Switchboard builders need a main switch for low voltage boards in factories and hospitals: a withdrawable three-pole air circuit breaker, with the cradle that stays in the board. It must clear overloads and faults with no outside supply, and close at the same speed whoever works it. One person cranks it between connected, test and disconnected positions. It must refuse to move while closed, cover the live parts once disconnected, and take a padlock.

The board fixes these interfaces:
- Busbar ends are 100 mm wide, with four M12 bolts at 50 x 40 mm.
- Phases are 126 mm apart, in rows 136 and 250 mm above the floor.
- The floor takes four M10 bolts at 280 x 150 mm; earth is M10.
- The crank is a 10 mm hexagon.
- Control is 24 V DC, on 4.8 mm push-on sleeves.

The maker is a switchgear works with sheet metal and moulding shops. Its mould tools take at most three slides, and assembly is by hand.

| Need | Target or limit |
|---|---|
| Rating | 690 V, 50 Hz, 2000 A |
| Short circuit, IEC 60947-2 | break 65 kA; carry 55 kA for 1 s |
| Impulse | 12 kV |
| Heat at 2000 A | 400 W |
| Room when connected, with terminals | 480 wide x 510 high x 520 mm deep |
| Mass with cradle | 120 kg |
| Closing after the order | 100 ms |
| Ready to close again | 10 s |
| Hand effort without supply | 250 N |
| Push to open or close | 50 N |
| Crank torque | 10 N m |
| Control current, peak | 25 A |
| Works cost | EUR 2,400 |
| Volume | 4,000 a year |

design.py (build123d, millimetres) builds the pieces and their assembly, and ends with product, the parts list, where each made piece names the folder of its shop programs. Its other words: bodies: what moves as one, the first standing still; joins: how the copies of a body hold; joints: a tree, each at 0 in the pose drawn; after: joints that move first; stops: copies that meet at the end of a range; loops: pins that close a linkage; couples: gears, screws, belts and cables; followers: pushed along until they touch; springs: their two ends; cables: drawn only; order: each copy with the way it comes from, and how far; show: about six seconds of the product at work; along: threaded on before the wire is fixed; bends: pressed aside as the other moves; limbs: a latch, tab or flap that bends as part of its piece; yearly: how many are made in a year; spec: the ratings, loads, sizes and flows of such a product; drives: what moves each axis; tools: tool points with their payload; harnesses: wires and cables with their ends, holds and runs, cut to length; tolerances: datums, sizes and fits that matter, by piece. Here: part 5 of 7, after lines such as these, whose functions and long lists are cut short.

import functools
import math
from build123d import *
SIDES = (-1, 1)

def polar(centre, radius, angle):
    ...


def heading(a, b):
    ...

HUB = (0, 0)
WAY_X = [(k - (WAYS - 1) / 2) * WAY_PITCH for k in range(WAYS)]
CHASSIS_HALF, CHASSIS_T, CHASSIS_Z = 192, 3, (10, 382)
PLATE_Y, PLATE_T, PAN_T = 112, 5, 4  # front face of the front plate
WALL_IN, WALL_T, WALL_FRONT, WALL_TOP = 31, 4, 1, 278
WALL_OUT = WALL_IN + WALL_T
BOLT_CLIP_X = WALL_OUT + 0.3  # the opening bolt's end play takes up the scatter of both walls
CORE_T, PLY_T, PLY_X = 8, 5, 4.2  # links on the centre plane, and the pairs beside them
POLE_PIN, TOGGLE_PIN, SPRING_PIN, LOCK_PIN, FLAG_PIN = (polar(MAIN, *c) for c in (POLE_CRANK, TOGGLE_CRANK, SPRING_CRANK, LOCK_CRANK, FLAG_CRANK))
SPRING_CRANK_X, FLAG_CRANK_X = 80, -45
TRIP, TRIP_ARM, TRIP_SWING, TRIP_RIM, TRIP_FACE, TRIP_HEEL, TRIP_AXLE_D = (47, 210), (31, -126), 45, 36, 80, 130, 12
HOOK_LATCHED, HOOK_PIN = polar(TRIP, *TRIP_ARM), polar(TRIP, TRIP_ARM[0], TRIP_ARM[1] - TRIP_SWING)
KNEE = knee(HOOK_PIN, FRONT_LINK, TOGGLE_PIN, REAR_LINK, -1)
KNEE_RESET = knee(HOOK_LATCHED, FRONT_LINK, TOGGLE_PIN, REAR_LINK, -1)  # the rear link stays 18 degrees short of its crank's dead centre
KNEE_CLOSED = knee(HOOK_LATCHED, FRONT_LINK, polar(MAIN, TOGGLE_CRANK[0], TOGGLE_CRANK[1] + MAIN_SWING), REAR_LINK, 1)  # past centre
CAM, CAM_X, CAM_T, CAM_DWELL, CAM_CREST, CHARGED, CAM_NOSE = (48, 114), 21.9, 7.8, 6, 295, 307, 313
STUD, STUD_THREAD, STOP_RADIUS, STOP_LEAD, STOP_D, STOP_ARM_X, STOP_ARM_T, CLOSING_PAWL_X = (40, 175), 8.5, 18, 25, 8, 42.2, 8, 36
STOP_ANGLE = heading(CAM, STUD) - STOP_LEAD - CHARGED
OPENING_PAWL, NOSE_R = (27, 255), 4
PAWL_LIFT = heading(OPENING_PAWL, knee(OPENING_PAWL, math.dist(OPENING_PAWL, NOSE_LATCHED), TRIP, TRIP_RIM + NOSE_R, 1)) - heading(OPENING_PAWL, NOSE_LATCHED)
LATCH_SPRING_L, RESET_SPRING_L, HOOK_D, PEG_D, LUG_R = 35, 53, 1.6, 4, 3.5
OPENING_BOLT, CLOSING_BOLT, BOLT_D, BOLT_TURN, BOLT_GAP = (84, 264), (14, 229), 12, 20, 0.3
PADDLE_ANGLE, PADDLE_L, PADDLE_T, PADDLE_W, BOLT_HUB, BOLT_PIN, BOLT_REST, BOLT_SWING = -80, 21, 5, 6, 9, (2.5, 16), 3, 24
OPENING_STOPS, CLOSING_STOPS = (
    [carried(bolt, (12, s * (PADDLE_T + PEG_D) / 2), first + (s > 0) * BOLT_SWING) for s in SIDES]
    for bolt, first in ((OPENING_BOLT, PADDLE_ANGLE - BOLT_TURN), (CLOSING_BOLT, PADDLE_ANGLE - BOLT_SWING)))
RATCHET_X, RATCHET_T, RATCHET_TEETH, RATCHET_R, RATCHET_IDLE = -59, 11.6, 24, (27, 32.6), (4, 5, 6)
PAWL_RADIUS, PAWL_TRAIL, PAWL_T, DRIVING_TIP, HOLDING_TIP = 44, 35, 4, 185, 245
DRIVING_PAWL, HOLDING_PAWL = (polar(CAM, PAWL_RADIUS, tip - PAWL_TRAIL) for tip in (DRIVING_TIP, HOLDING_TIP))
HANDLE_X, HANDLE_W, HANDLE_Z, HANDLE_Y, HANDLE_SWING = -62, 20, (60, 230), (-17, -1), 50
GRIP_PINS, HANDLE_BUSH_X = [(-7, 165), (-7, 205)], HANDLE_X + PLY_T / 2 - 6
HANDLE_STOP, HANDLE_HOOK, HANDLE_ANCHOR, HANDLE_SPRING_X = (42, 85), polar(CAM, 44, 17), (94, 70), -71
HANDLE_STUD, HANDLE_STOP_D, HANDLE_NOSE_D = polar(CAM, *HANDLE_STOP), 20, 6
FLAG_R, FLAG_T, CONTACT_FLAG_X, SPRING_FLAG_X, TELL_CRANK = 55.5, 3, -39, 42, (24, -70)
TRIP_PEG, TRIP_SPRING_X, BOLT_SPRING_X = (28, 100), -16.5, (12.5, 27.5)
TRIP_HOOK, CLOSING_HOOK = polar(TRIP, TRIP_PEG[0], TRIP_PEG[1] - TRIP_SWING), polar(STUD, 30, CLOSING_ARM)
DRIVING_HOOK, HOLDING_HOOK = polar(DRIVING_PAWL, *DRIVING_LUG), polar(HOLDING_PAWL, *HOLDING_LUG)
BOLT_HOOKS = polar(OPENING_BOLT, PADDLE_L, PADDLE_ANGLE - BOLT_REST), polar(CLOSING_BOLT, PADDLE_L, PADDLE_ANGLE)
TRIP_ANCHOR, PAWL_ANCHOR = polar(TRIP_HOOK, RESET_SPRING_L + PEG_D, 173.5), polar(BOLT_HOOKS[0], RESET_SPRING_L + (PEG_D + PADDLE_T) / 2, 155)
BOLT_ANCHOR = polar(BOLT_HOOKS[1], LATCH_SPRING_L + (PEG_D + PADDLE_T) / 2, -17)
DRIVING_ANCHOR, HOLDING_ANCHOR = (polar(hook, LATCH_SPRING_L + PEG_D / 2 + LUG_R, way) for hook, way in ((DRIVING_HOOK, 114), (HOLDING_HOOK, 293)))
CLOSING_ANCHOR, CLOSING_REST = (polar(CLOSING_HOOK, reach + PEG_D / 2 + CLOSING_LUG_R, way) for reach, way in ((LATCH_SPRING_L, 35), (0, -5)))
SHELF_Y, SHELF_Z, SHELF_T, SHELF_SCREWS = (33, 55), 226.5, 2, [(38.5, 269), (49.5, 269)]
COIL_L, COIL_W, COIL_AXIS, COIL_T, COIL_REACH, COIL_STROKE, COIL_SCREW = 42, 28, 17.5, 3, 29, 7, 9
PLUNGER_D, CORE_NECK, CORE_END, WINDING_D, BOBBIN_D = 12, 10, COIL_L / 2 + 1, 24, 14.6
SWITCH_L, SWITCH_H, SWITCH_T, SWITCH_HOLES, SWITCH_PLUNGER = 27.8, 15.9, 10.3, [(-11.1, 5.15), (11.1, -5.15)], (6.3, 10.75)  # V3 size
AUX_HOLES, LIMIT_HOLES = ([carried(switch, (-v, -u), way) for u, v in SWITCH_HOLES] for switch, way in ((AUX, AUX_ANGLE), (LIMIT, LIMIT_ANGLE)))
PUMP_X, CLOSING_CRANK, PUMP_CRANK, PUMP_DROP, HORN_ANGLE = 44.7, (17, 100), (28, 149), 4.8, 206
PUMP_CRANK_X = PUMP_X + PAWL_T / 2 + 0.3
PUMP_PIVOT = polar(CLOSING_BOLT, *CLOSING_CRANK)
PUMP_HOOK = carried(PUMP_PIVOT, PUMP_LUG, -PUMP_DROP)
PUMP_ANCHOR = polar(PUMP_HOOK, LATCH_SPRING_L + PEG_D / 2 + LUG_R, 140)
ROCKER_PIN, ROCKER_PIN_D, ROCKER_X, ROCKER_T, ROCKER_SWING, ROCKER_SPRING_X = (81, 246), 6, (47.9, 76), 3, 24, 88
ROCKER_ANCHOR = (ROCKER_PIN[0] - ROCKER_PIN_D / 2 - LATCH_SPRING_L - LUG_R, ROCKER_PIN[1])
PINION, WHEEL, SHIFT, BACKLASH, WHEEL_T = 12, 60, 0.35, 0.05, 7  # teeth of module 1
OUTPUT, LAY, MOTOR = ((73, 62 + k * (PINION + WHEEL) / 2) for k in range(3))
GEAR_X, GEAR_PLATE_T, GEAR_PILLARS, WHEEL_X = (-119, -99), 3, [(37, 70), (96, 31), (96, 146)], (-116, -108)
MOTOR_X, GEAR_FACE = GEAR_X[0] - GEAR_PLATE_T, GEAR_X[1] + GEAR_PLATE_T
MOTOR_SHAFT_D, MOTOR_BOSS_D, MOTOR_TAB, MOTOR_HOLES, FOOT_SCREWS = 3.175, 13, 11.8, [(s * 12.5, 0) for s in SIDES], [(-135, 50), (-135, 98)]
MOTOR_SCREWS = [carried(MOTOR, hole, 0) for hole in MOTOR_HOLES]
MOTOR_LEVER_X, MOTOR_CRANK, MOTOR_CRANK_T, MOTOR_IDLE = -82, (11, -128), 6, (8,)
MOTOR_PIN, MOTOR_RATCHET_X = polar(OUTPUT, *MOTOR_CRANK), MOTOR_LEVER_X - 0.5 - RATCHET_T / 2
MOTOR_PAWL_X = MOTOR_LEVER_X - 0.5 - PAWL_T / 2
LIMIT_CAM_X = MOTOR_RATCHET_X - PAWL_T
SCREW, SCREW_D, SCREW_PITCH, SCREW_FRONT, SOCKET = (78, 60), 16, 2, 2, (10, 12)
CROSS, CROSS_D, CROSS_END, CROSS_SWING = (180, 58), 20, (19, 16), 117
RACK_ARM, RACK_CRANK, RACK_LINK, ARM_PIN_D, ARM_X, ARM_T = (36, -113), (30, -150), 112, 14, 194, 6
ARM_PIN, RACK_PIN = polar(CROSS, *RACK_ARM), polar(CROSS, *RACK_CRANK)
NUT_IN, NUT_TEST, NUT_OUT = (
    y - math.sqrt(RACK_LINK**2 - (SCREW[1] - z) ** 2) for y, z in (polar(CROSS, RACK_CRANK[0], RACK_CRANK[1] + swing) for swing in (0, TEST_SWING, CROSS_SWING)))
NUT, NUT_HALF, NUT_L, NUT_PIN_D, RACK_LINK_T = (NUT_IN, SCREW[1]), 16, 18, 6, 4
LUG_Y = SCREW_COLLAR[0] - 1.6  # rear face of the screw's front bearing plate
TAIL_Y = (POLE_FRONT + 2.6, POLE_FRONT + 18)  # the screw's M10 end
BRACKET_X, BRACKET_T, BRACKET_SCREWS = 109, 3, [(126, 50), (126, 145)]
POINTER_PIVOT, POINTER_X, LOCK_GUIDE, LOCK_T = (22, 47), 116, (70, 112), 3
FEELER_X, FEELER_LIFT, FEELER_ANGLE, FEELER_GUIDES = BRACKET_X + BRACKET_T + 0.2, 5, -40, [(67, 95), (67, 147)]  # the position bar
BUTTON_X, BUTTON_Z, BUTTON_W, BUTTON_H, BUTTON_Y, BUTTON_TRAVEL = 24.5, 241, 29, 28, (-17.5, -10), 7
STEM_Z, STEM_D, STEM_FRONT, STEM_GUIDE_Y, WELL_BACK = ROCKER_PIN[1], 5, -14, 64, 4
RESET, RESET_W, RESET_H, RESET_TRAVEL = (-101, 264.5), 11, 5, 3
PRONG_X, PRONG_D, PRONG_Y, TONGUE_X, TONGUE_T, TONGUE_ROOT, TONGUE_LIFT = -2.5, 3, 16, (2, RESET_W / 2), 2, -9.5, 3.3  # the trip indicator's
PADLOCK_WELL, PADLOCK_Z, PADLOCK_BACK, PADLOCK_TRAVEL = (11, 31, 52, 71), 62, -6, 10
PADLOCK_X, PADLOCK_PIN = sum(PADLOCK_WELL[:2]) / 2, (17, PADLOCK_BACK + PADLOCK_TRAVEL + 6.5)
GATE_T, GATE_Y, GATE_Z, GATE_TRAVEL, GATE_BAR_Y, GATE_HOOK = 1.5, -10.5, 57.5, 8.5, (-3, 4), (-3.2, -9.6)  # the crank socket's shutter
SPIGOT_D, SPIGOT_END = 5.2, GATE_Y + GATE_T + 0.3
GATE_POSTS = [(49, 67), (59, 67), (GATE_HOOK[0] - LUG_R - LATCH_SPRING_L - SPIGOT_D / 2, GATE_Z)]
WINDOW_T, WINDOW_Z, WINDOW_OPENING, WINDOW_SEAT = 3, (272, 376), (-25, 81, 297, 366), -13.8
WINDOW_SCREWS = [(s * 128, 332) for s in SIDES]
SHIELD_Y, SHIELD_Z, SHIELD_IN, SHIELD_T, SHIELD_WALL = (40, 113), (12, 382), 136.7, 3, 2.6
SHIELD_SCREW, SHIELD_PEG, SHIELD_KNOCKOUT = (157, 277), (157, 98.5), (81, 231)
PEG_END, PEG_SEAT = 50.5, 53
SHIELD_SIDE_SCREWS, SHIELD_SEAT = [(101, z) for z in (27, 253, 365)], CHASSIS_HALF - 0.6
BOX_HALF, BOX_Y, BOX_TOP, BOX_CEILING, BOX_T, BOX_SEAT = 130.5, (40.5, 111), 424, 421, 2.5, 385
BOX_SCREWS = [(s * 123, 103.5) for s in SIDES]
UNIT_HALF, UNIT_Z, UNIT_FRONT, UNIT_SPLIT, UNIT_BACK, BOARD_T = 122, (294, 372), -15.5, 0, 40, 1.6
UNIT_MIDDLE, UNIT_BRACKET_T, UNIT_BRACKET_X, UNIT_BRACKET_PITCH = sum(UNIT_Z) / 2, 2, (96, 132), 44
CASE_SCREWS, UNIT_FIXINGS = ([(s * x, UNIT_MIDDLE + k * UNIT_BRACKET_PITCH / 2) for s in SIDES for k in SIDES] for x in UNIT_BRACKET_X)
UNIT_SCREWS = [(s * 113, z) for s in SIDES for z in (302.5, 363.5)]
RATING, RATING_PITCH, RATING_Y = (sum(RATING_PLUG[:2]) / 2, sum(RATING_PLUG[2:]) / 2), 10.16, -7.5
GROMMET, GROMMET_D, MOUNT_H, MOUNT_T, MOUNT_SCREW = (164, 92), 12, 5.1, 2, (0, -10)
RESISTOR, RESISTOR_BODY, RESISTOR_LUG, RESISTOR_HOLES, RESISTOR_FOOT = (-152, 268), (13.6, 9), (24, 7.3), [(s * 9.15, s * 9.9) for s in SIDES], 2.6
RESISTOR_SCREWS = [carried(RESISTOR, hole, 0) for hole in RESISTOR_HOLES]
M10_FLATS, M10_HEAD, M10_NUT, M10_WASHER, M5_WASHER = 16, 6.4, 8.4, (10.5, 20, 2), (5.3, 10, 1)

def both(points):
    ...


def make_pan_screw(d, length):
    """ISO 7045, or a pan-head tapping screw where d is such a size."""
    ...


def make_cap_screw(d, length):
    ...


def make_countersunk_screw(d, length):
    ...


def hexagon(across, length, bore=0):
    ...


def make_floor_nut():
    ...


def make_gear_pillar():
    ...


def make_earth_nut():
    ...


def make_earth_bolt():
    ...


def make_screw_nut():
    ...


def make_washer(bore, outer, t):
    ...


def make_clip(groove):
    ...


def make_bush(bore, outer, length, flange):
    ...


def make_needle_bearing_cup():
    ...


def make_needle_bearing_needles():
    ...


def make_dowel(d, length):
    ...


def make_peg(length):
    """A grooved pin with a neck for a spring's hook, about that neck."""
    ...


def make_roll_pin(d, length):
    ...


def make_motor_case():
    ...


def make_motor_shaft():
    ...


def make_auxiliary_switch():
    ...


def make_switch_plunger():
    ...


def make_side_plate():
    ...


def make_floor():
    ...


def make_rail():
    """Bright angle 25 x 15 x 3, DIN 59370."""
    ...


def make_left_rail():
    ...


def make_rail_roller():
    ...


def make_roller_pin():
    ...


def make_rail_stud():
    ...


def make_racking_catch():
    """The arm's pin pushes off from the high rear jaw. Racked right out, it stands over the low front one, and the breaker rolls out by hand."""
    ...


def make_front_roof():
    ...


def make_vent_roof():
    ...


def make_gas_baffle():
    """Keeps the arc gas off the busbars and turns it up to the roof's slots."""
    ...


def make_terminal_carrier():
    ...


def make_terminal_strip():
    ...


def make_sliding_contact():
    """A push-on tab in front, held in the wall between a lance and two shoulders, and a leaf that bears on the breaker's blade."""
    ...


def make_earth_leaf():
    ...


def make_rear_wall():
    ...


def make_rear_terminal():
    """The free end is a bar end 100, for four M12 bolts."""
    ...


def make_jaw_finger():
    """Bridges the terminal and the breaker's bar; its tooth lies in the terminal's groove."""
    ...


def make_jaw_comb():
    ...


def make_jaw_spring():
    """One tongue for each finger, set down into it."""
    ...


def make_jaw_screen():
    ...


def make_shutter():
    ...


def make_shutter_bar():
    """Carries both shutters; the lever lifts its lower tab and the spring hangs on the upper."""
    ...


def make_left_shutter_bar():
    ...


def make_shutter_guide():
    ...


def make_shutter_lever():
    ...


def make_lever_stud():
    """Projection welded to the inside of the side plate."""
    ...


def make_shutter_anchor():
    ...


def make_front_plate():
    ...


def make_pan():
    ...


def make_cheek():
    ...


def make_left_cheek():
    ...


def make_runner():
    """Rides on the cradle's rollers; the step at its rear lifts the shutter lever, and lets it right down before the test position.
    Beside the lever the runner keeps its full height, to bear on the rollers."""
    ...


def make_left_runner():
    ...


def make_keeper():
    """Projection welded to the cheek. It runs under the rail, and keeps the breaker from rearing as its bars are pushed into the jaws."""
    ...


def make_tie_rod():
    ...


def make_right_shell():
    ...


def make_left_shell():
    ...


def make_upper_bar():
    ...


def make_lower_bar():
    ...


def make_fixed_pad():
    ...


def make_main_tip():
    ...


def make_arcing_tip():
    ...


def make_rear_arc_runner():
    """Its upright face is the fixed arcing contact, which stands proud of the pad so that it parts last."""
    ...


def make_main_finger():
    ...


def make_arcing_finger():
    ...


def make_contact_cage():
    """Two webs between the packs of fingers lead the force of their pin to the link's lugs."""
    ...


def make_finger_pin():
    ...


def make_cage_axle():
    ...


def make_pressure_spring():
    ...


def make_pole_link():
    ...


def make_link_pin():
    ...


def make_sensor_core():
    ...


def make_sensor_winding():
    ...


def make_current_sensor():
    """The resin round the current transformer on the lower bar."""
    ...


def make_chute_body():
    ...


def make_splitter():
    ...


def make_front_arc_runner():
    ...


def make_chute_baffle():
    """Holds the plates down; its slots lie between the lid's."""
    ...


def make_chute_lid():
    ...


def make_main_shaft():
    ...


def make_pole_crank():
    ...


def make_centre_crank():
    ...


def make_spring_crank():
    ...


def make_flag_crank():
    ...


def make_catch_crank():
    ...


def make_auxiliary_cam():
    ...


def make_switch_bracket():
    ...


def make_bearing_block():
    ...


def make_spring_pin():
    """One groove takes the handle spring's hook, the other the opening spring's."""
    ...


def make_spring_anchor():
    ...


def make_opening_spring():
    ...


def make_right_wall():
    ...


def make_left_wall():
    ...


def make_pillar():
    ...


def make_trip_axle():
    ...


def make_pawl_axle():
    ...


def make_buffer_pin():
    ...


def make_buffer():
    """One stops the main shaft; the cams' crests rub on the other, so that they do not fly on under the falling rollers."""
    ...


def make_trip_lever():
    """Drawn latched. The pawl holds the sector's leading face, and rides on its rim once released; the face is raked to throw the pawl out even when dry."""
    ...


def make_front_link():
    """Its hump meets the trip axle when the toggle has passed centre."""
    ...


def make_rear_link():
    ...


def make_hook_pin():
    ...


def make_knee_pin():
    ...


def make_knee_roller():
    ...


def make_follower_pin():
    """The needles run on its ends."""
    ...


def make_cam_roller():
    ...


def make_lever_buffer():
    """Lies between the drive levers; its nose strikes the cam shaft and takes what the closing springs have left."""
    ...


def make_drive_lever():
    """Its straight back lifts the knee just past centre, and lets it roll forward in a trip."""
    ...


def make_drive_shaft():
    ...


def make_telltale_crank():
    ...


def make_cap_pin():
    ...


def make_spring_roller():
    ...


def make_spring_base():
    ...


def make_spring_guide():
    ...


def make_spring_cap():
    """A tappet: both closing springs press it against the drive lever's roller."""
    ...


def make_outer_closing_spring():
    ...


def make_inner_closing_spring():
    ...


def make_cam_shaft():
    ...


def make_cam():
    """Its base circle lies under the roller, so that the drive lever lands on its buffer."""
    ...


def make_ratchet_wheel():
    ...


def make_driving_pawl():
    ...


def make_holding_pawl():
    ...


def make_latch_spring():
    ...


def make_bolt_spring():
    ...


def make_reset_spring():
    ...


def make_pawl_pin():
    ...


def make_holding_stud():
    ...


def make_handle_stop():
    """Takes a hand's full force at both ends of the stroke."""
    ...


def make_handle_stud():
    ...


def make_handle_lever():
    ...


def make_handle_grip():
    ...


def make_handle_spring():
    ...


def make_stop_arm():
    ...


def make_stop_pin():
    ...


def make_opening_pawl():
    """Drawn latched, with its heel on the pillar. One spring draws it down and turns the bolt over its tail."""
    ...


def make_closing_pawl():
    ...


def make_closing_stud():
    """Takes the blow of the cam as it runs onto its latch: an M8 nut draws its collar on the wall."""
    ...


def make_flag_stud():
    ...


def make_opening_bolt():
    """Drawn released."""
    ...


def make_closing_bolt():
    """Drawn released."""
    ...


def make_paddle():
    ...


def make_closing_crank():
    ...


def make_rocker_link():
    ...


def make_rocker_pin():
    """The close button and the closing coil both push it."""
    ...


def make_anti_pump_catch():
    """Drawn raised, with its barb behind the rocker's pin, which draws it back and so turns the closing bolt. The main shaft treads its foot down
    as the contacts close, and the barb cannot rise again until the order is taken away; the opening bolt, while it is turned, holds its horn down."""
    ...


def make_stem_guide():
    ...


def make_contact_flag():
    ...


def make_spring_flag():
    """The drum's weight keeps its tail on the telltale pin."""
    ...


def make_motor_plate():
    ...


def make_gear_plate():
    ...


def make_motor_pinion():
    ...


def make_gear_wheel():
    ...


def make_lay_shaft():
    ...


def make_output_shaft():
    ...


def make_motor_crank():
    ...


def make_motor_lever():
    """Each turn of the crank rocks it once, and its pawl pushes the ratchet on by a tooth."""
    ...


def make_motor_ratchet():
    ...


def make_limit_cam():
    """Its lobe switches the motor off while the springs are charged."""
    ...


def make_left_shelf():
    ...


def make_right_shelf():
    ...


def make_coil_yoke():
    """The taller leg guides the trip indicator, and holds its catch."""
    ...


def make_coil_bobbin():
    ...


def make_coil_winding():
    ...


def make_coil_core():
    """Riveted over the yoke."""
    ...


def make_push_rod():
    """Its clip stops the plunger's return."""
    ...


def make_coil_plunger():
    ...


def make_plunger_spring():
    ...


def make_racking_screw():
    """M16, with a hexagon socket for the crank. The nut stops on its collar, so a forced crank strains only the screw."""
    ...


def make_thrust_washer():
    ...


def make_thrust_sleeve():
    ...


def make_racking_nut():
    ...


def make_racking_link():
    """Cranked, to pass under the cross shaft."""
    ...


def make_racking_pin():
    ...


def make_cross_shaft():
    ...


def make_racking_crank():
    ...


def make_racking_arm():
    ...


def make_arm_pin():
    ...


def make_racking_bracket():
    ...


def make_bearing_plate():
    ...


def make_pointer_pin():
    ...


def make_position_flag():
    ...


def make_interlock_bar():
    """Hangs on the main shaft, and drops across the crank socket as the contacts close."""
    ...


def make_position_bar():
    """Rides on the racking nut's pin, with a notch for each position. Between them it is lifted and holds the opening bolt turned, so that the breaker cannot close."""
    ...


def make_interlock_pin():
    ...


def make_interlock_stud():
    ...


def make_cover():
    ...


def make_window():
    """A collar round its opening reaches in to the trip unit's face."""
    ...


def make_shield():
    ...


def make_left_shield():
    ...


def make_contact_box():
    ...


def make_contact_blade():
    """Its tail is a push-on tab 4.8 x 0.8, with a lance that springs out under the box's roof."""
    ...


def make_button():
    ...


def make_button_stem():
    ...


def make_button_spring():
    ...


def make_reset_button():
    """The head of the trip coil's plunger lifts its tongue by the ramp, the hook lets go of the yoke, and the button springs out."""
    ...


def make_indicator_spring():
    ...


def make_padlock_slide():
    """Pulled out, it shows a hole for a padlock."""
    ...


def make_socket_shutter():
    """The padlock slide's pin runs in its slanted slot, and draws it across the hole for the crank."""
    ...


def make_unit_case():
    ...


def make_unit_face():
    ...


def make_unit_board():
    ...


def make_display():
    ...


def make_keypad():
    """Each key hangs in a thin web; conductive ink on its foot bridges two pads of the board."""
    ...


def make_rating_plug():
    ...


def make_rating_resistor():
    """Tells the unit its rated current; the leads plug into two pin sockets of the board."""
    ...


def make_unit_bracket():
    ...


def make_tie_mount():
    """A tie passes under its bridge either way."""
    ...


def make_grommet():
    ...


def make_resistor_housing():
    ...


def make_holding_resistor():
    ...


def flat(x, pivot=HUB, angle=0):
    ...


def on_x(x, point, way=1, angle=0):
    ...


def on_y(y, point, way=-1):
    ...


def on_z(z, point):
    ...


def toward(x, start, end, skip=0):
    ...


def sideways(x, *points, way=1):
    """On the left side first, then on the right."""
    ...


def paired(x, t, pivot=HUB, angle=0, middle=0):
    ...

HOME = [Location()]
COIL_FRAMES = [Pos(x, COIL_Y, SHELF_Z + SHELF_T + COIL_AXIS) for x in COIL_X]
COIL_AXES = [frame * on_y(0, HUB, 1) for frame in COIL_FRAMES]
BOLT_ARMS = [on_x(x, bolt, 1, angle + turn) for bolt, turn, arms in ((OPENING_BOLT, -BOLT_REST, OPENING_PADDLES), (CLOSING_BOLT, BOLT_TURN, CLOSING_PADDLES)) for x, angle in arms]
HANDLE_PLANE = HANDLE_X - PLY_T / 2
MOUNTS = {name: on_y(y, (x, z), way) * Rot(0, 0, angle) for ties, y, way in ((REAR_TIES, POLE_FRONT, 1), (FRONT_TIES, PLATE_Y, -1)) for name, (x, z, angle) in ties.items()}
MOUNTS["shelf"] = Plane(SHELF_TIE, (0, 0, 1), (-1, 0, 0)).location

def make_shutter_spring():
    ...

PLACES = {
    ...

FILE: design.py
    "Driving pawl": [flat(RATCHET_X, DRIVING_PAWL, DRIVING_TIP)],
    "Holding pawl": [flat(RATCHET_X + RATCHET_T - PAWL_T, HOLDING_PAWL, HOLDING_TIP)],
    "Pawl pin": [on_x(HANDLE_PLANE + PLY_T, DRIVING_PAWL), on_x(PUMP_CRANK_X, PUMP_PIVOT, -1), on_x(MOTOR_LEVER_X, HOLDING_PAWL, -1)],
    "Holding stud": [on_x(-WALL_OUT, HOLDING_PAWL, -1)],
    "Holding clip": [on_x(RATCHET_X + RATCHET_T - PAWL_T - 0.1, HOLDING_PAWL, -1)],
    "Handle lever": [flat(HANDLE_PLANE, CAM)],
    "Handle bush": [on_x(HANDLE_BUSH_X, CAM)],
    "Handle grip": [flat(HANDLE_X)],
    "Grip pin": [on_x(HANDLE_X, p) for p in GRIP_PINS],
    "Handle stop": [on_x(-WALL_OUT, HANDLE_STUD, -1)],
    "Handle stud": [on_x(-WALL_OUT, HANDLE_ANCHOR, -1)],
    "Handle spring": [toward(HANDLE_SPRING_X, HANDLE_ANCHOR, HANDLE_HOOK, 3)],
    "Stop arm": [flat(STOP_ARM_X, CAM)],
    "Stop pin": [on_x(0, polar(CAM, STOP_RADIUS, STOP_ANGLE))],
    "Closing pawl": [flat(CLOSING_PAWL_X, STUD)],
    "Closing stud": [on_x(WALL_OUT, STUD)],
    "Stud nut": [on_x(WALL_IN, STUD, -1)],
    "Flag stud": [on_x(-WALL_OUT, STUD, -1)],
    "Stud clip": [on_x(CONTACT_FLAG_X - 0.1, STUD, -1), on_x(SPRING_FLAG_X + FLAG_T + 0.1, STUD)],
    "Contact flag": [flat(0, STUD)],
    "Spring flag": [flat(0, STUD)],
    "Pawl axle": [on_x(0, OPENING_PAWL)],
    "Opening pawl": [flat(-CORE_T / 2, OPENING_PAWL, PAWL_LIFT)],
    "Opening bolt": [on_x(0, OPENING_BOLT, 1, -BOLT_REST)],
    "Closing bolt": [on_x(0, CLOSING_BOLT, 1, BOLT_TURN)],
    "Paddle": BOLT_ARMS[:-1],
    "Closing crank": BOLT_ARMS[-1:],
    "Paddle pin": [arm * on_y(0, HUB) for arm in BOLT_ARMS],
    "Rocker link": [flat(x, OPENING_BOLT) for x in ROCKER_X],
    "Rocker pin": [on_x(0, ROCKER_PIN)],
    "Anti-pump catch": [flat(PUMP_X - PAWL_T / 2, PUMP_PIVOT, -PUMP_DROP)],
    "Stem guide": sideways(WALL_IN, (STEM_GUIDE_Y, STEM_Z), way=-1),
    "Rest peg": [on_x(-WALL_OUT, p) for p in OPENING_STOPS] + [on_x(WALL_OUT, p, -1) for p in CLOSING_STOPS] + [on_x(WALL_IN, CLOSING_REST)],
    "Bolt clip": sideways(BOLT_CLIP_X, OPENING_BOLT) + [
        on_x(-WALL_OUT - 0.1, CLOSING_BOLT, -1), on_x(0.1 - WALL_IN, CLOSING_BOLT), on_x(ROCKER_X[1] + ROCKER_T + 0.1, OPENING_BOLT, 1, -90)],
    "Short peg": [on_x(BOLT_SPRING_X[1], BOLT_ANCHOR, -1), on_x(CLOSING_PAWL_X + PLY_T / 2, CLOSING_ANCHOR), on_x(RATCHET_X + 2.5, DRIVING_ANCHOR),
                  on_x(MOTOR_PAWL_X, HOLDING_ANCHOR, -1)],
    "Long peg": [on_x(TRIP_SPRING_X, TRIP_ANCHOR), on_x(RATCHET_X + RATCHET_T - PAWL_T / 2, HOLDING_ANCHOR, -1), on_x(TRIP_SPRING_X, TRIP_HOOK, -1),
                 on_x(BOLT_SPRING_X[0], PAWL_ANCHOR), on_x(PUMP_X, PUMP_ANCHOR)],
    "Reset spring": [toward(TRIP_SPRING_X, TRIP_ANCHOR, TRIP_HOOK, PEG_D / 2)],
    "Bolt spring": [toward(BOLT_SPRING_X[0], PAWL_ANCHOR, BOLT_HOOKS[0], PEG_D / 2)],
    "Latch spring": [toward(*ends, PEG_D / 2) for ends in (
        (BOLT_SPRING_X[1], BOLT_ANCHOR, BOLT_HOOKS[1]), (CLOSING_PAWL_X + PLY_T / 2, CLOSING_ANCHOR, CLOSING_HOOK),
        (RATCHET_X + RATCHET_T - PAWL_T / 2, HOLDING_ANCHOR, HOLDING_HOOK), (RATCHET_X + 2.5, DRIVING_ANCHOR, DRIVING_HOOK),
        (PUMP_X, PUMP_ANCHOR, PUMP_HOOK), (MOTOR_PAWL_X, HOLDING_ANCHOR, HOLDING_HOOK))] + [
        toward(ROCKER_SPRING_X, ROCKER_ANCHOR, ROCKER_PIN, LUG_R), on_x(GATE_HOOK[0] - LUG_R - LATCH_SPRING_L, (GATE_HOOK[1], GATE_Z))],
    "Motor plate": HOME,
    "Foot screw": [on_y(PLATE_Y - GEAR_PLATE_T, p) for p in FOOT_SCREWS],
    "Gear plate": [flat(GEAR_X[1])],
    "Gear pillar": [on_x(GEAR_X[0], p) for p in GEAR_PILLARS],
    "Gear screw": [on_x(x, p, s) for s, x in zip(SIDES, (MOTOR_X, GEAR_FACE)) for p in GEAR_PILLARS],
    "Gear bush": [on_x(x, p, -s) for s, x in zip(SIDES, GEAR_X) for p in (LAY, OUTPUT)],
    "Motor case": [on_x(MOTOR_X, MOTOR)],
    "Motor shaft": [on_x(MOTOR_X, MOTOR)],
    "Motor screw": [on_x(GEAR_X[0], p) for p in MOTOR_SCREWS],
    "Motor pinion": [on_x(WHEEL_X[0] - 0.5, MOTOR)],
    "Gear wheel": [on_x(x, p, 1, 180 / WHEEL) for x, p in zip(WHEEL_X, (LAY, OUTPUT))],
    "Lay shaft": [on_x(0, LAY)],
    "Output shaft": [on_x(0, OUTPUT)],
    "Motor crank": [flat(MOTOR_RATCHET_X, OUTPUT)],
    "Crank pin": [on_x(MOTOR_RATCHET_X, MOTOR_PIN)],
    "Motor lever": [flat(MOTOR_LEVER_X, CAM)],
    "Motor pawl": [flat(MOTOR_PAWL_X - PAWL_T / 2, HOLDING_PAWL, HOLDING_TIP)],
    "Motor ratchet": [flat(MOTOR_RATCHET_X, CAM)],
    "Limit cam": [flat(LIMIT_CAM_X, CAM)],
    "Limit switch screw": [on_x(GEAR_FACE + SWITCH_T, p) for p in LIMIT_HOLES],
    "Left shelf": HOME,
    "Right shelf": HOME,
    "Shelf screw": sideways(WALL_OUT + SHELF_T, *SHELF_SCREWS),
    "Coil yoke": COIL_FRAMES,
    "Coil bobbin": COIL_AXES,
    "Coil winding": COIL_AXES,
    "Coil core": COIL_AXES,
    "Coil plunger": COIL_AXES,
    "Push rod": COIL_AXES,
    "Rod clip": [axis * Pos(0, 0, CORE_END) for axis in COIL_AXES],
    "Plunger spring": [frame * on_y(-COIL_L / 2, HUB) for frame in COIL_FRAMES],
    "Coil screw": [frame * Pos(s * COIL_SCREW, 0, -COIL_AXIS - SHELF_T) * Rot(180, 0, 0) for frame in COIL_FRAMES for s in SIDES],
    "Racking screw": [on_y(0, SCREW, 1)],
    "Thrust sleeve": [on_y(0, SCREW, 1)],
    "Thrust washer": [on_y(0, SCREW, 1)],
    "Screw washer": [on_y(TAIL_Y[0], SCREW, 1)],
    "Screw nut": [on_y(TAIL_Y[0] + 2, SCREW, 1)],
    "Front screw bush": [on_y(LUG_Y, SCREW, 1)],
    "Rear screw bush": [on_y(PLATE_Y, SCREW)],
    "Racking nut": [on_x(SCREW[0], NUT)],
    "Racking link": paired(NUT_HALF + 0.2, RACK_LINK_T, NUT, heading(NUT, RACK_PIN), SCREW[0]),
    "Racking pin": [on_x(SCREW[0], RACK_PIN)],
    "Cross shaft": [on_x(0, CROSS)],
    "Cross bush": sideways(CHASSIS_HALF, CROSS),
    "Racking crank": paired(NUT_HALF - ARM_T, ARM_T, CROSS, middle=SCREW[0]),
    "Racking arm": paired(ARM_X, ARM_T, CROSS),
    "Arm pin": sideways(ARM_X + ARM_T, ARM_PIN),
    "Racking bracket": HOME,
    "Bearing plate": HOME,
    "Bracket screw": [on_y(PLATE_Y - BRACKET_T, p) for p in BRACKET_SCREWS],
    "Position flag": [flat(0, POINTER_PIVOT)],
    "Pointer pin": [on_x(BRACKET_X + BRACKET_T, POINTER_PIVOT)],
    "Interlock bar": [flat(SCREW[0] - LOCK_T / 2, LOCK_PIN)],
    "Position bar": [flat(FEELER_X)],
    "Interlock pin": [on_x(SPRING_CRANK_X, LOCK_PIN, -1), *[on_x(BRACKET_X + BRACKET_T, p) for p in FEELER_GUIDES]],
    "Interlock stud": [on_x(BRACKET_X, LOCK_GUIDE, -1)],
    "Interlock clip": [on_x(SCREW[0] - LOCK_T / 2 - 0.4, LOCK_GUIDE, -1)],
    "Unit bracket": [Location((0, 0, UNIT_MIDDLE), (0, turn, 0)) for turn in (180, 0)],
    "Unit bracket screw": [on_y(PLATE_Y - UNIT_BRACKET_T, p) for p in UNIT_FIXINGS],
    "Unit case": HOME,
    "Case screw": [on_y(UNIT_BACK + UNIT_BRACKET_T, p, 1) for p in CASE_SCREWS],
    "Unit board": [on_y(UNIT_SPLIT, (0, UNIT_MIDDLE), 1)],
    "Display": HOME,
    "Keypad": HOME,
    "Unit face": HOME,
    "Unit screw": [on_y(UNIT_SPLIT + BOARD_T + 3, p, 1) for p in UNIT_SCREWS],
    "Rating plug": HOME,
    "Rating resistor": [Pos(RATING[0], RATING_Y, RATING[1])],
    "Contact box": HOME,
    "Contact blade": [flat(x) for x in WAY_X],
    "Box screw": [on_z(BOX_SEAT, p) for p in BOX_SCREWS],
    "Cover": HOME,
    "Window": HOME,
    "Window screw": [on_y(WINDOW_SEAT, p) for p in WINDOW_SCREWS],
    "Left shield": HOME,
    "Shield": HOME,
    "Shield screw": sideways(SHIELD_SEAT, *SHIELD_SIDE_SCREWS),
    "Cover screw": [on_y(SHIELD_Y[0] + 1.5, p) for p in both([SHIELD_SCREW])],
    "Ear screw": [on_y(PEG_SEAT, p, 1) for p in both([SHIELD_PEG])],
    "Open button": [Pos(-BUTTON_X, 0, BUTTON_Z)],
    "Close button": [Pos(BUTTON_X, 0, BUTTON_Z)],
    "Button stem": [on_y(0, p, 1) for p in both([(BUTTON_X, STEM_Z)])],
    "Button spring": [on_y(BUTTON_Y[1], p, 1) for p in both([(BUTTON_X, STEM_Z)])],
    "Stem clip": [on_y(WELL_BACK, p, 1) for p in both([(BUTTON_X, STEM_Z)])],
    "Reset button": [Pos(RESET[0], 0, RESET[1])],
    "Indicator spring": [on_y(PRONG_Y, (RESET[0] + PRONG_X, RESET[1]), 1)],
    "Padlock slide": [Pos(PADLOCK_X, 0, PADLOCK_Z)],
    "Padlock pin": [on_z(PADLOCK_Z - 1.5, PADLOCK_PIN)],
    "Socket shutter": [Pos(0, 0, GATE_Z)],
    "Post washer": [on_y(SPIGOT_END, p, 1) for p in GATE_POSTS],
    "Post screw": [on_y(SPIGOT_END + 0.5, p, 1) for p in GATE_POSTS],
    "Tie mount": list(MOUNTS.values()),
    "Mount screw": [mount * on_z(MOUNT_T, MOUNT_SCREW) for mount in MOUNTS.values()],
    "Grommet": [on_y(PLATE_Y, GROMMET, 1)],
    "Resistor housing": [on_y(PLATE_Y, RESISTOR)],
    "Holding resistor": [on_x(RESISTOR[0], (PLATE_Y - RESISTOR_LUG[1], RESISTOR[1]))],
    "Resistor screw": [on_y(PLATE_Y - RESISTOR_FOOT, p) for p in RESISTOR_SCREWS],
}


def laid(name, piece):
    return [place * piece for place in PLACES[name]]


if __name__ == "__main__":
    assembly = Compound(children=[
        *laid("Floor", make_floor()),  # Floor
        *laid("Side plate", make_side_plate()),  # Side plate
        *laid("Floor bolt", make_pan_screw(5, 12)),  # Floor bolt
        *laid("Floor nut", make_floor_nut()),  # Floor nut
        *laid("Racking catch", make_racking_catch()),  # Racking catch
        *laid("Catch screw", make_pan_screw(5, 12)),  # Catch screw
        *laid("Left rail", make_left_rail()),  # Left rail
        *laid("Rail", make_rail()),  # Rail
        *laid("Rail roller", make_rail_roller()),  # Rail roller
        *laid("Roller pin", make_roller_pin()),  # Roller pin
        *laid("Rail stud", make_rail_stud()),  # Rail stud
        *laid("Front roof", make_front_roof()),  # Front roof
        *laid("Vent roof", make_vent_roof()),  # Vent roof
        *laid("Roof screw", make_pan_screw(4.2, 9.5)),  # Roof screw
        *laid("Gas baffle", make_gas_baffle()),  # Gas baffle
        *laid("Baffle screw", make_pan_screw(3.5, 13)),  # Baffle screw
        *laid("Terminal carrier", make_terminal_carrier()),  # Terminal carrier
        *laid("Terminal strip", make_terminal_strip()),  # Terminal strip
        *laid("Strip screw", make_pan_screw(2.9, 9.5)),  # Strip screw
        *laid("Sliding contact", make_sliding_contact()),  # Sliding contact
        *laid("Earth leaf", make_earth_leaf()),  # Earth leaf
        *laid("Leaf stud", make_dowel(4, 8)),  # Leaf stud
        *laid("Leaf nut", hexagon(7, 3.2, 4)),  # Leaf nut
        *laid("Earth bolt", make_earth_bolt()),  # Earth bolt
        *laid("Earth nut", make_earth_nut()),  # Earth nut
        *laid("Earth washer", make_washer(*M10_WASHER)),  # Earth washer
        *laid("Rear wall", make_rear_wall()),  # Rear wall
        *laid("Rear wall screw", make_pan_screw(4.8, 16)),  # Rear wall screw
        *laid("Rear terminal", make_rear_terminal()),  # Rear terminal
        *laid("Jaw finger", make_jaw_finger()),  # Jaw finger
        *laid("Jaw comb", make_jaw_comb()),  # Jaw comb
        *laid("Jaw spring", make_jaw_spring()),  # Jaw spring
        *laid("Comb screw", make_pan_screw(4, 20)),  # Comb screw
        *laid("Jaw screw", make_pan_screw(4, 12)),  # Jaw screw
        *laid("Jaw screen", make_jaw_screen()),  # Jaw screen
        *laid("Shutter guide", make_shutter_guide()),  # Shutter guide
        *laid("Guide screw", make_pan_screw(4.8, 16)),  # Guide screw
        *laid("Shutter", make_shutter()),  # Shutter
        *laid("Left shutter bar", make_left_shutter_bar()),  # Left shutter bar
        *laid("Shutter bar", make_shutter_bar()),  # Shutter bar
        *laid("Shutter screw", make_pan_screw(3, 6)),  # Shutter screw
        *laid("Shutter lever", make_shutter_lever()),  # Shutter lever
        *laid("Lever stud", make_lever_stud()),  # Lever stud
        *laid("Lever clip", make_clip(6)),  # Lever clip
        *laid("Shutter anchor", make_shutter_anchor()),  # Shutter anchor
        *laid("Shutter spring", make_shutter_spring()),  # Shutter spring
        *laid("Front plate", make_front_plate()),  # Front plate
        *laid("Pan", make_pan()),  # Pan
        *laid("Pan screw", make_pan_screw(4, 10)),  # Pan screw
        *laid("Left cheek", make_left_cheek()),  # Left cheek
        *laid("Cheek", make_cheek()),  # Cheek
        *laid("Cheek screw", make_countersunk_screw(4, 8)),  # Cheek screw
        *laid("Tie rod", make_tie_rod()),  # Tie rod
        *laid("Tie rod screw", make_pan_screw(6, 12)),  # Tie rod screw
        *laid("Left runner", make_left_runner()),  # Left runner
        *laid("Runner", make_runner()),  # Runner
        *laid("Runner pin", make_dowel(6, 12)),  # Runner pin
        *laid("Runner screw", make_cap_screw(5, 14)),  # Runner screw
        *laid("Keeper", make_keeper()),  # Keeper
        *laid("Right shell", make_right_shell()),  # Right shell
        *laid("Left shell", make_left_shell()),  # Left shell
        *laid("Shell screw", make_pan_screw(4.2, 19)),  # Shell screw
        *laid("Pole screw", make_pan_screw(4.8, 16)),  # Pole screw
        *laid("Upper bar", make_upper_bar()),  # Upper bar
        *laid("Lower bar", make_lower_bar()),  # Lower bar
        *laid("Fixed pad", make_fixed_pad()),  # Fixed pad
        *laid("Rear arc runner", make_rear_arc_runner()),  # Rear arc runner
        *laid("Sensor core", make_sensor_core()),  # Sensor core
        *laid("Sensor winding", make_sensor_winding()),  # Sensor winding
        *laid("Current sensor", make_current_sensor()),  # Current sensor
        *laid("Contact cage", make_contact_cage()),  # Contact cage
        *laid("Cage axle", make_cage_axle()),  # Cage axle
        *laid("Finger pin", make_finger_pin()),  # Finger pin
        *laid("Finger clip", make_clip(8)),  # Finger clip
        *laid("Main finger", make_main_finger()),  # Main finger
        *laid("Main tip", make_main_tip()),  # Main tip
        *laid("Arcing finger", make_arcing_finger()),  # Arcing finger
        *laid("Arcing tip", make_arcing_tip()),  # Arcing tip
        *laid("Pressure spring", make_pressure_spring()),  # Pressure spring
        *laid("Pole link", make_pole_link()),  # Pole link
        *laid("Link pin", make_link_pin()),  # Link pin
        *laid("Link clip", make_clip(6)),  # Link clip
        *laid("Chute body", make_chute_body()),  # Chute body
        *laid("Splitter", make_splitter()),  # Splitter
        *laid("Front arc runner", make_front_arc_runner()),  # Front arc runner
        *laid("Chute baffle", make_chute_baffle()),  # Chute baffle
        *laid("Chute lid", make_chute_lid()),  # Chute lid
        *laid("Lid screw", make_pan_screw(3.5, 13)),  # Lid screw
        *laid("Main shaft", make_main_shaft()),  # Main shaft
        *laid("Centre crank", make_centre_crank()),  # Centre crank
        *laid("Pole crank", make_pole_crank()),  # Pole crank
        *laid("Spring crank", make_spring_crank()),  # Spring crank
        *laid("Flag crank", make_flag_crank()),  # Flag crank
        *laid("Catch crank", make_catch_crank()),  # Catch crank
        *laid("Flag pin", make_dowel(PEG_D, 10)),  # Flag pin
        *laid("Auxiliary cam", make_auxiliary_cam()),  # Auxiliary cam
        *laid("Bearing block", make_bearing_block()),  # Bearing block
        *laid("Main bush", make_bush(20, 23, 11.5, 30)),  # Main bush
        *laid("Block screw", make_cap_screw(5, 16)),  # Block screw
        *laid("Spring pin", make_spring_pin()),  # Spring pin
        *laid("Spring anchor", make_spring_anchor()),  # Spring anchor
        *laid("Opening spring", make_opening_spring()),  # Opening spring
        *laid("Switch bracket", make_switch_bracket()),  # Switch bracket
        *laid("Switch bracket screw", make_pan_screw(4, 8)),  # Switch bracket screw
        *laid("Auxiliary switch", make_auxiliary_switch()),  # Auxiliary switch
        *laid("Switch plunger", make_switch_plunger()),  # Switch plunger
        *laid("Switch screw", make_cap_screw(3, 45)),  # Switch screw
        *laid("Left wall", make_left_wall()),  # Left wall
        *laid("Right wall", make_right_wall()),  # Right wall
        *laid("Wall washer", make_washer(*M5_WASHER)),  # Wall washer
        *laid("Wall screw", make_cap_screw(5, 10)),  # Wall screw
        *laid("Pillar", make_pillar()),  # Pillar
        *laid("Pillar screw", make_pan_screw(5, 12)),  # Pillar screw
        *laid("Trip axle", make_trip_axle()),  # Trip axle
        *laid("Trip lever", make_trip_lever()),  # Trip lever
        *laid("Front link", make_front_link()),  # Front link
        *laid("Hook pin", make_hook_pin()),  # Hook pin
        *laid("Knee pin", make_knee_pin()),  # Knee pin
        *laid("Knee roller", make_knee_roller()),  # Knee roller
        *laid("Rear link", make_rear_link()),  # Rear link
        *laid("Buffer pin", make_buffer_pin()),  # Buffer pin
        *laid("Buffer", make_buffer()),  # Buffer
        *laid("Drive shaft", make_drive_shaft()),  # Drive shaft
        *laid("Drive lever", make_drive_lever()),  # Drive lever
        *laid("Follower pin", make_follower_pin()),  # Follower pin
        *laid("Cam roller", make_cam_roller()),  # Cam roller
        *laid("Bearing cup", make_needle_bearing_cup()),  # Bearing cup
        *laid("Bearing needles", make_needle_bearing_needles()),  # Bearing needles
        *laid("Lever buffer", make_lever_buffer()),  # Lever buffer
        *laid("Roller clip", make_clip(8)),  # Roller clip
        *laid("Follower clip", make_clip(6)),  # Follower clip
        *laid("Cap pin", make_cap_pin()),  # Cap pin
        *laid("Telltale crank", make_telltale_crank()),  # Telltale crank
        *laid("Spring roller", make_spring_roller()),  # Spring roller
        *laid("Spring base", make_spring_base()),  # Spring base
        *laid("Base screw", make_pan_screw(6, 12)),  # Base screw
        *laid("Spring guide", make_spring_guide()),  # Spring guide
        *laid("Spring cap", make_spring_cap()),  # Spring cap
        *laid("Outer closing spring", make_outer_closing_spring()),  # Outer closing spring
        *laid("Inner closing spring", make_inner_closing_spring()),  # Inner closing spring
        *laid("Cam shaft", make_cam_shaft()),  # Cam shaft
        *laid("Cam", make_cam()),  # Cam
        *laid("Cam bush", make_bush(16, 18, 12, 24)),  # Cam bush
        *laid("Cam shaft clip", make_clip(9)),  # Cam shaft clip
        *laid("Ratchet wheel", make_ratchet_wheel()),  # Ratchet wheel
        *laid("Driving pawl", make_driving_pawl()),  # Driving pawl
        *laid("Holding pawl", make_holding_pawl()),  # Holding pawl
        *laid("Pawl pin", make_pawl_pin()),  # Pawl pin
        *laid("Holding stud", make_holding_stud()),  # Holding stud
        *laid("Holding clip", make_clip(4)),  # Holding clip
        *laid("Handle lever", make_handle_lever()),  # Handle lever
        *laid("Handle bush", make_washer(12, 14, 6)),  # Handle bush
        *laid("Handle grip", make_handle_grip()),  # Handle grip
        *laid("Grip pin", make_roll_pin(4, 18)),  # Grip pin
        *laid("Handle stop", make_handle_stop()),  # Handle stop
        *laid("Handle stud", make_handle_stud()),  # Handle stud
        *laid("Handle spring", make_handle_spring()),  # Handle spring
        *laid("Stop arm", make_stop_arm()),  # Stop arm
        *laid("Stop pin", make_stop_pin()),  # Stop pin
        *laid("Closing pawl", make_closing_pawl()),  # Closing pawl
        *laid("Closing stud", make_closing_stud()),  # Closing stud
        *laid("Stud nut", hexagon(13, 6.8, 8)),  # Stud nut
        *laid("Flag stud", make_flag_stud()),  # Flag stud
        *laid("Stud clip", make_clip(6)),  # Stud clip
        *laid("Contact flag", make_contact_flag()),  # Contact flag
        *laid("Spring flag", make_spring_flag()),  # Spring flag
        *laid("Pawl axle", make_pawl_axle()),  # Pawl axle
        *laid("Opening pawl", make_opening_pawl()),  # Opening pawl
        *laid("Opening bolt", make_opening_bolt()),  # Opening bolt
        *laid("Closing bolt", make_closing_bolt()),  # Closing bolt
        *laid("Paddle", make_paddle()),  # Paddle
        *laid("Closing crank", make_closing_crank()),  # Closing crank
        *laid("Paddle pin", make_roll_pin(*BOLT_PIN)),  # Paddle pin
        *laid("Rocker link", make_rocker_link()),  # Rocker link
        *laid("Rocker pin", make_rocker_pin()),  # Rocker pin
        *laid("Anti-pump catch", make_anti_pump_catch()),  # Anti-pump catch
        *laid("Stem guide", make_stem_guide()),  # Stem guide
        *laid("Rest peg", make_dowel(PEG_D, 10)),  # Rest peg
        *laid("Bolt clip", make_clip(9)),  # Bolt clip
        *laid("Short peg", make_peg(10)),  # Short peg
        *laid("Long peg", make_peg(20)),  # Long peg
        *laid("Reset spring", make_reset_spring()),  # Reset spring
        *laid("Bolt spring", make_bolt_spring()),  # Bolt spring
        *laid("Latch spring", make_latch_spring()),  # Latch spring
        *laid("Motor plate", make_motor_plate()),  # Motor plate
        *laid("Foot screw", make_pan_screw(5, 8)),  # Foot screw
        *laid("Gear plate", make_gear_plate()),  # Gear plate
        *laid("Gear pillar", make_gear_pillar()),  # Gear pillar
        *laid("Gear screw", make_pan_screw(4, 10)),  # Gear screw
        *laid("Gear bush", make_bush(8, 10, 5.5, 15)),  # Gear bush
        *laid("Motor case", make_motor_case()),  # Motor case
        *laid("Motor shaft", make_motor_shaft()),  # Motor shaft
        *laid("Motor screw", make_pan_screw(3, 6)),  # Motor screw
        *laid("Motor pinion", make_motor_pinion()),  # Motor pinion
        *laid("Gear wheel", make_gear_wheel()),  # Gear wheel
        *laid("Lay shaft", make_lay_shaft()),  # Lay shaft
        *laid("Output shaft", make_output_shaft()),  # Output shaft
        *laid("Motor crank", make_motor_crank()),  # Motor crank
        *laid("Crank pin", make_dowel(6, 12)),  # Crank pin
        *laid("Motor lever", make_motor_lever()),  # Motor lever
        *laid("Motor pawl", make_holding_pawl()),  # Motor pawl
        *laid("Motor ratchet", make_motor_ratchet()),  # Motor ratchet
        *laid("Limit cam", make_limit_cam()),  # Limit cam

        *laid("Limit switch screw", make_pan_screw(3, 14)),  # Limit switch screw
        *laid("Left shelf", make_left_shelf()),  # Left shelf
        *laid("Right shelf", make_right_shelf()),  # Right shelf
        *laid("Shelf screw", make_pan_screw(4, 6)),  # Shelf screw
        *laid("Coil yoke", make_coil_yoke()),  # Coil yoke
        *laid("Coil bobbin", make_coil_bobbin()),  # Coil bobbin
        *laid("Coil winding", make_coil_winding()),  # Coil winding
        *laid("Coil core", make_coil_core()),  # Coil core
        *laid("Coil plunger", make_coil_plunger()),  # Coil plunger
        *laid("Push rod", make_push_rod()),  # Push rod
        *laid("Rod clip", make_clip(3.2)),  # Rod clip
        *laid("Plunger spring", make_plunger_spring()),  # Plunger spring
        *laid("Coil screw", make_pan_screw(3, 5)),  # Coil screw
        *laid("Racking screw", make_racking_screw()),  # Racking screw
        *laid("Thrust sleeve", make_thrust_sleeve()),  # Thrust sleeve
        *laid("Thrust washer", make_thrust_washer()),  # Thrust washer
        *laid("Screw washer", make_washer(*M10_WASHER)),  # Screw washer
        *laid("Screw nut", make_screw_nut()),  # Screw nut
        *laid("Front screw bush", make_bush(16, 18, 12, 24)),  # Front screw bush
        *laid("Rear screw bush", make_bush(12, 14, 7, 20)),  # Rear screw bush
        *laid("Racking nut", make_racking_nut()),  # Racking nut
        *laid("Racking link", make_racking_link()),  # Racking link
        *laid("Racking pin", make_racking_pin()),  # Racking pin
        *laid("Cross shaft", make_cross_shaft()),  # Cross shaft
        *laid("Cross bush", make_bush(20, 23, 11.5, 30)),  # Cross bush
        *laid("Racking crank", make_racking_crank()),  # Racking crank
        *laid("Racking arm", make_racking_arm()),  # Racking arm
        *laid("Arm pin", make_arm_pin()),  # Arm pin
        *laid("Racking bracket", make_racking_bracket()),  # Racking bracket
        *laid("Bearing plate", make_bearing_plate()),  # Bearing plate
        *laid("Bracket screw", make_pan_screw(5, 8)),  # Bracket screw
        *laid("Position flag", make_position_flag()),  # Position flag
        *laid("Pointer pin", make_pointer_pin()),  # Pointer pin
        *laid("Interlock bar", make_interlock_bar()),  # Interlock bar
        *laid("Position bar", make_position_bar()),  # Position bar
        *laid("Interlock pin", make_interlock_pin()),  # Interlock pin
        *laid("Interlock stud", make_interlock_stud()),  # Interlock stud
        *laid("Interlock clip", make_clip(4)),  # Interlock clip
        *laid("Unit bracket", make_unit_bracket()),  # Unit bracket
        *laid("Unit bracket screw", make_pan_screw(4, 6)),  # Unit bracket screw
        *laid("Unit case", make_unit_case()),  # Unit case
        *laid("Case screw", make_pan_screw(3.5, 13)),  # Case screw
        *laid("Unit board", make_unit_board()),  # Unit board
        *laid("Display", make_display()),  # Display
        *laid("Keypad", make_keypad()),  # Keypad
        *laid("Unit face", make_unit_face()),  # Unit face
        *laid("Unit screw", make_pan_screw(2.9, 9.5)),  # Unit screw
        *laid("Rating plug", make_rating_plug()),  # Rating plug
        *laid("Rating resistor", make_rating_resistor()),  # Rating resistor
        *laid("Contact box", make_contact_box()),  # Contact box
        *laid("Contact blade", make_contact_blade()),  # Contact blade
        *laid("Box screw", make_pan_screw(4, 8)),  # Box screw
        *laid("Cover", make_cover()),  # Cover
        *laid("Window", make_window()),  # Window
        *laid("Window screw", make_pan_screw(3.5, 13)),  # Window screw
        *laid("Left shield", make_left_shield()),  # Left shield
        *laid("Shield", make_shield()),  # Shield
        *laid("Shield screw", make_pan_screw(4, 8)),  # Shield screw
        *laid("Cover screw", make_pan_screw(3.5, 13)),  # Cover screw
        *laid("Ear screw", make_pan_screw(3.5, 9.5)),  # Ear screw
        *laid("Open button", make_button()),  # Open button
        *laid("Close button", make_button()),  # Close button
        *laid("Button stem", make_button_stem()),  # Button stem
        *laid("Button spring", make_button_spring()),  # Button spring
        *laid("Stem clip", make_clip(4)),  # Stem clip
        *laid("Reset button", make_reset_button()),  # Reset button
        *laid("Indicator spring", make_indicator_spring()),  # Indicator spring
        *laid("Padlock slide", make_padlock_slide()),  # Padlock slide
        *laid("Padlock pin", make_roll_pin(3, 10)),  # Padlock pin
        *laid("Socket shutter", make_socket_shutter()),  # Socket shutter
        *laid("Post washer", make_washer(3.2, 7, 0.5)),  # Post washer
        *laid("Post screw", make_pan_screw(2.9, 6.5)),  # Post screw
        *laid("Tie mount", make_tie_mount()),  # Tie mount
        *laid("Mount screw", make_pan_screw(4, 6)),  # Mount screw
        *laid("Grommet", make_grommet()),  # Grommet
        *laid("Resistor housing", make_resistor_housing()),  # Resistor housing
        *laid("Holding resistor", make_holding_resistor()),  # Holding resistor
        *laid("Resistor screw", make_pan_screw(3, 6)),  # Resistor screw
    ])


# The product

LEFT, RIGHT, FRONT, BACK, ABOVE, BELOW = (-1, 0, 0), (1, 0, 0), (0, -1, 0), (0, 1, 0), (0, 0, 1), (0, 0, -1)
ZINC, BLACKENED, DARK, GREY, WHITE = "zinc steel", "blackened steel", "#34363a plastic", "#505356 plastic", "#d9d6d0 plastic"
COIL_NAMES = ("trip coil", "shunt coil", "closing coil")
THREE = (1, 2, 3)
RACK_TURN = (NUT_OUT - NUT_IN) / SCREW_PITCH * 360
TOGGLE_RESET, TOGGLE_CLOSED = (heading(HOOK_LATCHED, k) - heading(HOOK_PIN, KNEE) - TRIP_SWING for k in (KNEE_RESET, KNEE_CLOSED))
STROKES, STROKE = 7, 3 * 360 / RATCHET_TEETH
BOLT_PULL = BOLT_TURN + 2  # as far as the close button turns its bolt
BOLT_SET, BOLT_STRUCK = BOLT_REST - BOLT_TURN, BOLT_REST - BOLT_TURN + BOLT_SWING
UNLATCHED = {"opening bolt": BOLT_REST}  # as the position bar holds it


def each(*names):
    """Copies by name: all of a piece, or the one that is numbered."""
    return [copy for name in names for copy in ([f"{name}-{k + 1}" for k in range(len(PLACES[name]))] if name in PLACES else [name])]


def share(k, parts, *names):
    """The k-th of so many equal shares of the copies of each piece."""
    return [copy for name in names for n in [len(PLACES[name]) // parts] for copy in each(name)[(k - 1) * n : k * n]]


def place_of(copy):
    name, _, number = copy.rpartition("-")
    return PLACES[name][int(number) - 1]


def point(copy, z=0):
    return list((place_of(copy) * Pos(0, 0, z)).position)


def made(material, finish, *names, **more):
    return {name: {"folder": name.lower().replace(" ", "_").replace("-", "_"), "material": material, "finish": finish, **more} for name in names}


def bought(what, *names, **more):
    return {name: {"bought": what, **more} for name in names}


def bushes(size, grams, *names):
    return bought(f"flanged composite bush {size}", *names, material="mild steel strip with sintered bronze and PTFE lining", finish="tin-plated steel", grams=grams)


def joined(how, first, second):
    """Each of the first copies with the one of the second that it is dealt to."""
    first, second = (each(*([names] if isinstance(names, str) else names)) for names in (first, second))
    return [[copy, second[k * len(second) // len(first)], how] for k, copy in enumerate(first)]


def hinge(name, on, pivot, x=0, **more):
    return {"name": name, "type": "hinge", "on": on, "moves": name, "at": [x, *pivot], "axis": RIGHT, **more}


def slide(name, on, at, axis, **more):
    return {"name": name, "type": "slide", "on": on, "moves": name, "at": at, "axis": axis, **more}


def stop(joint, at, *copies):
    return {"joint": joint, "at": at, "between": list(copies)}


def pinned(first, second, pivot, x=0):
    return {"between": [first, second], "at": [x, *pivot], "axis": RIGHT}


def slotted(first, second, pivot, angle, x=0):
    return {**pinned(first, second, pivot, x), "type": "slot", "along": [0, *polar(HUB, 1, angle)]}


def spring(copy, first, second, length):
    return {"copy": copy, "from": [first, point(copy)], "to": [second, point(copy, length)]}
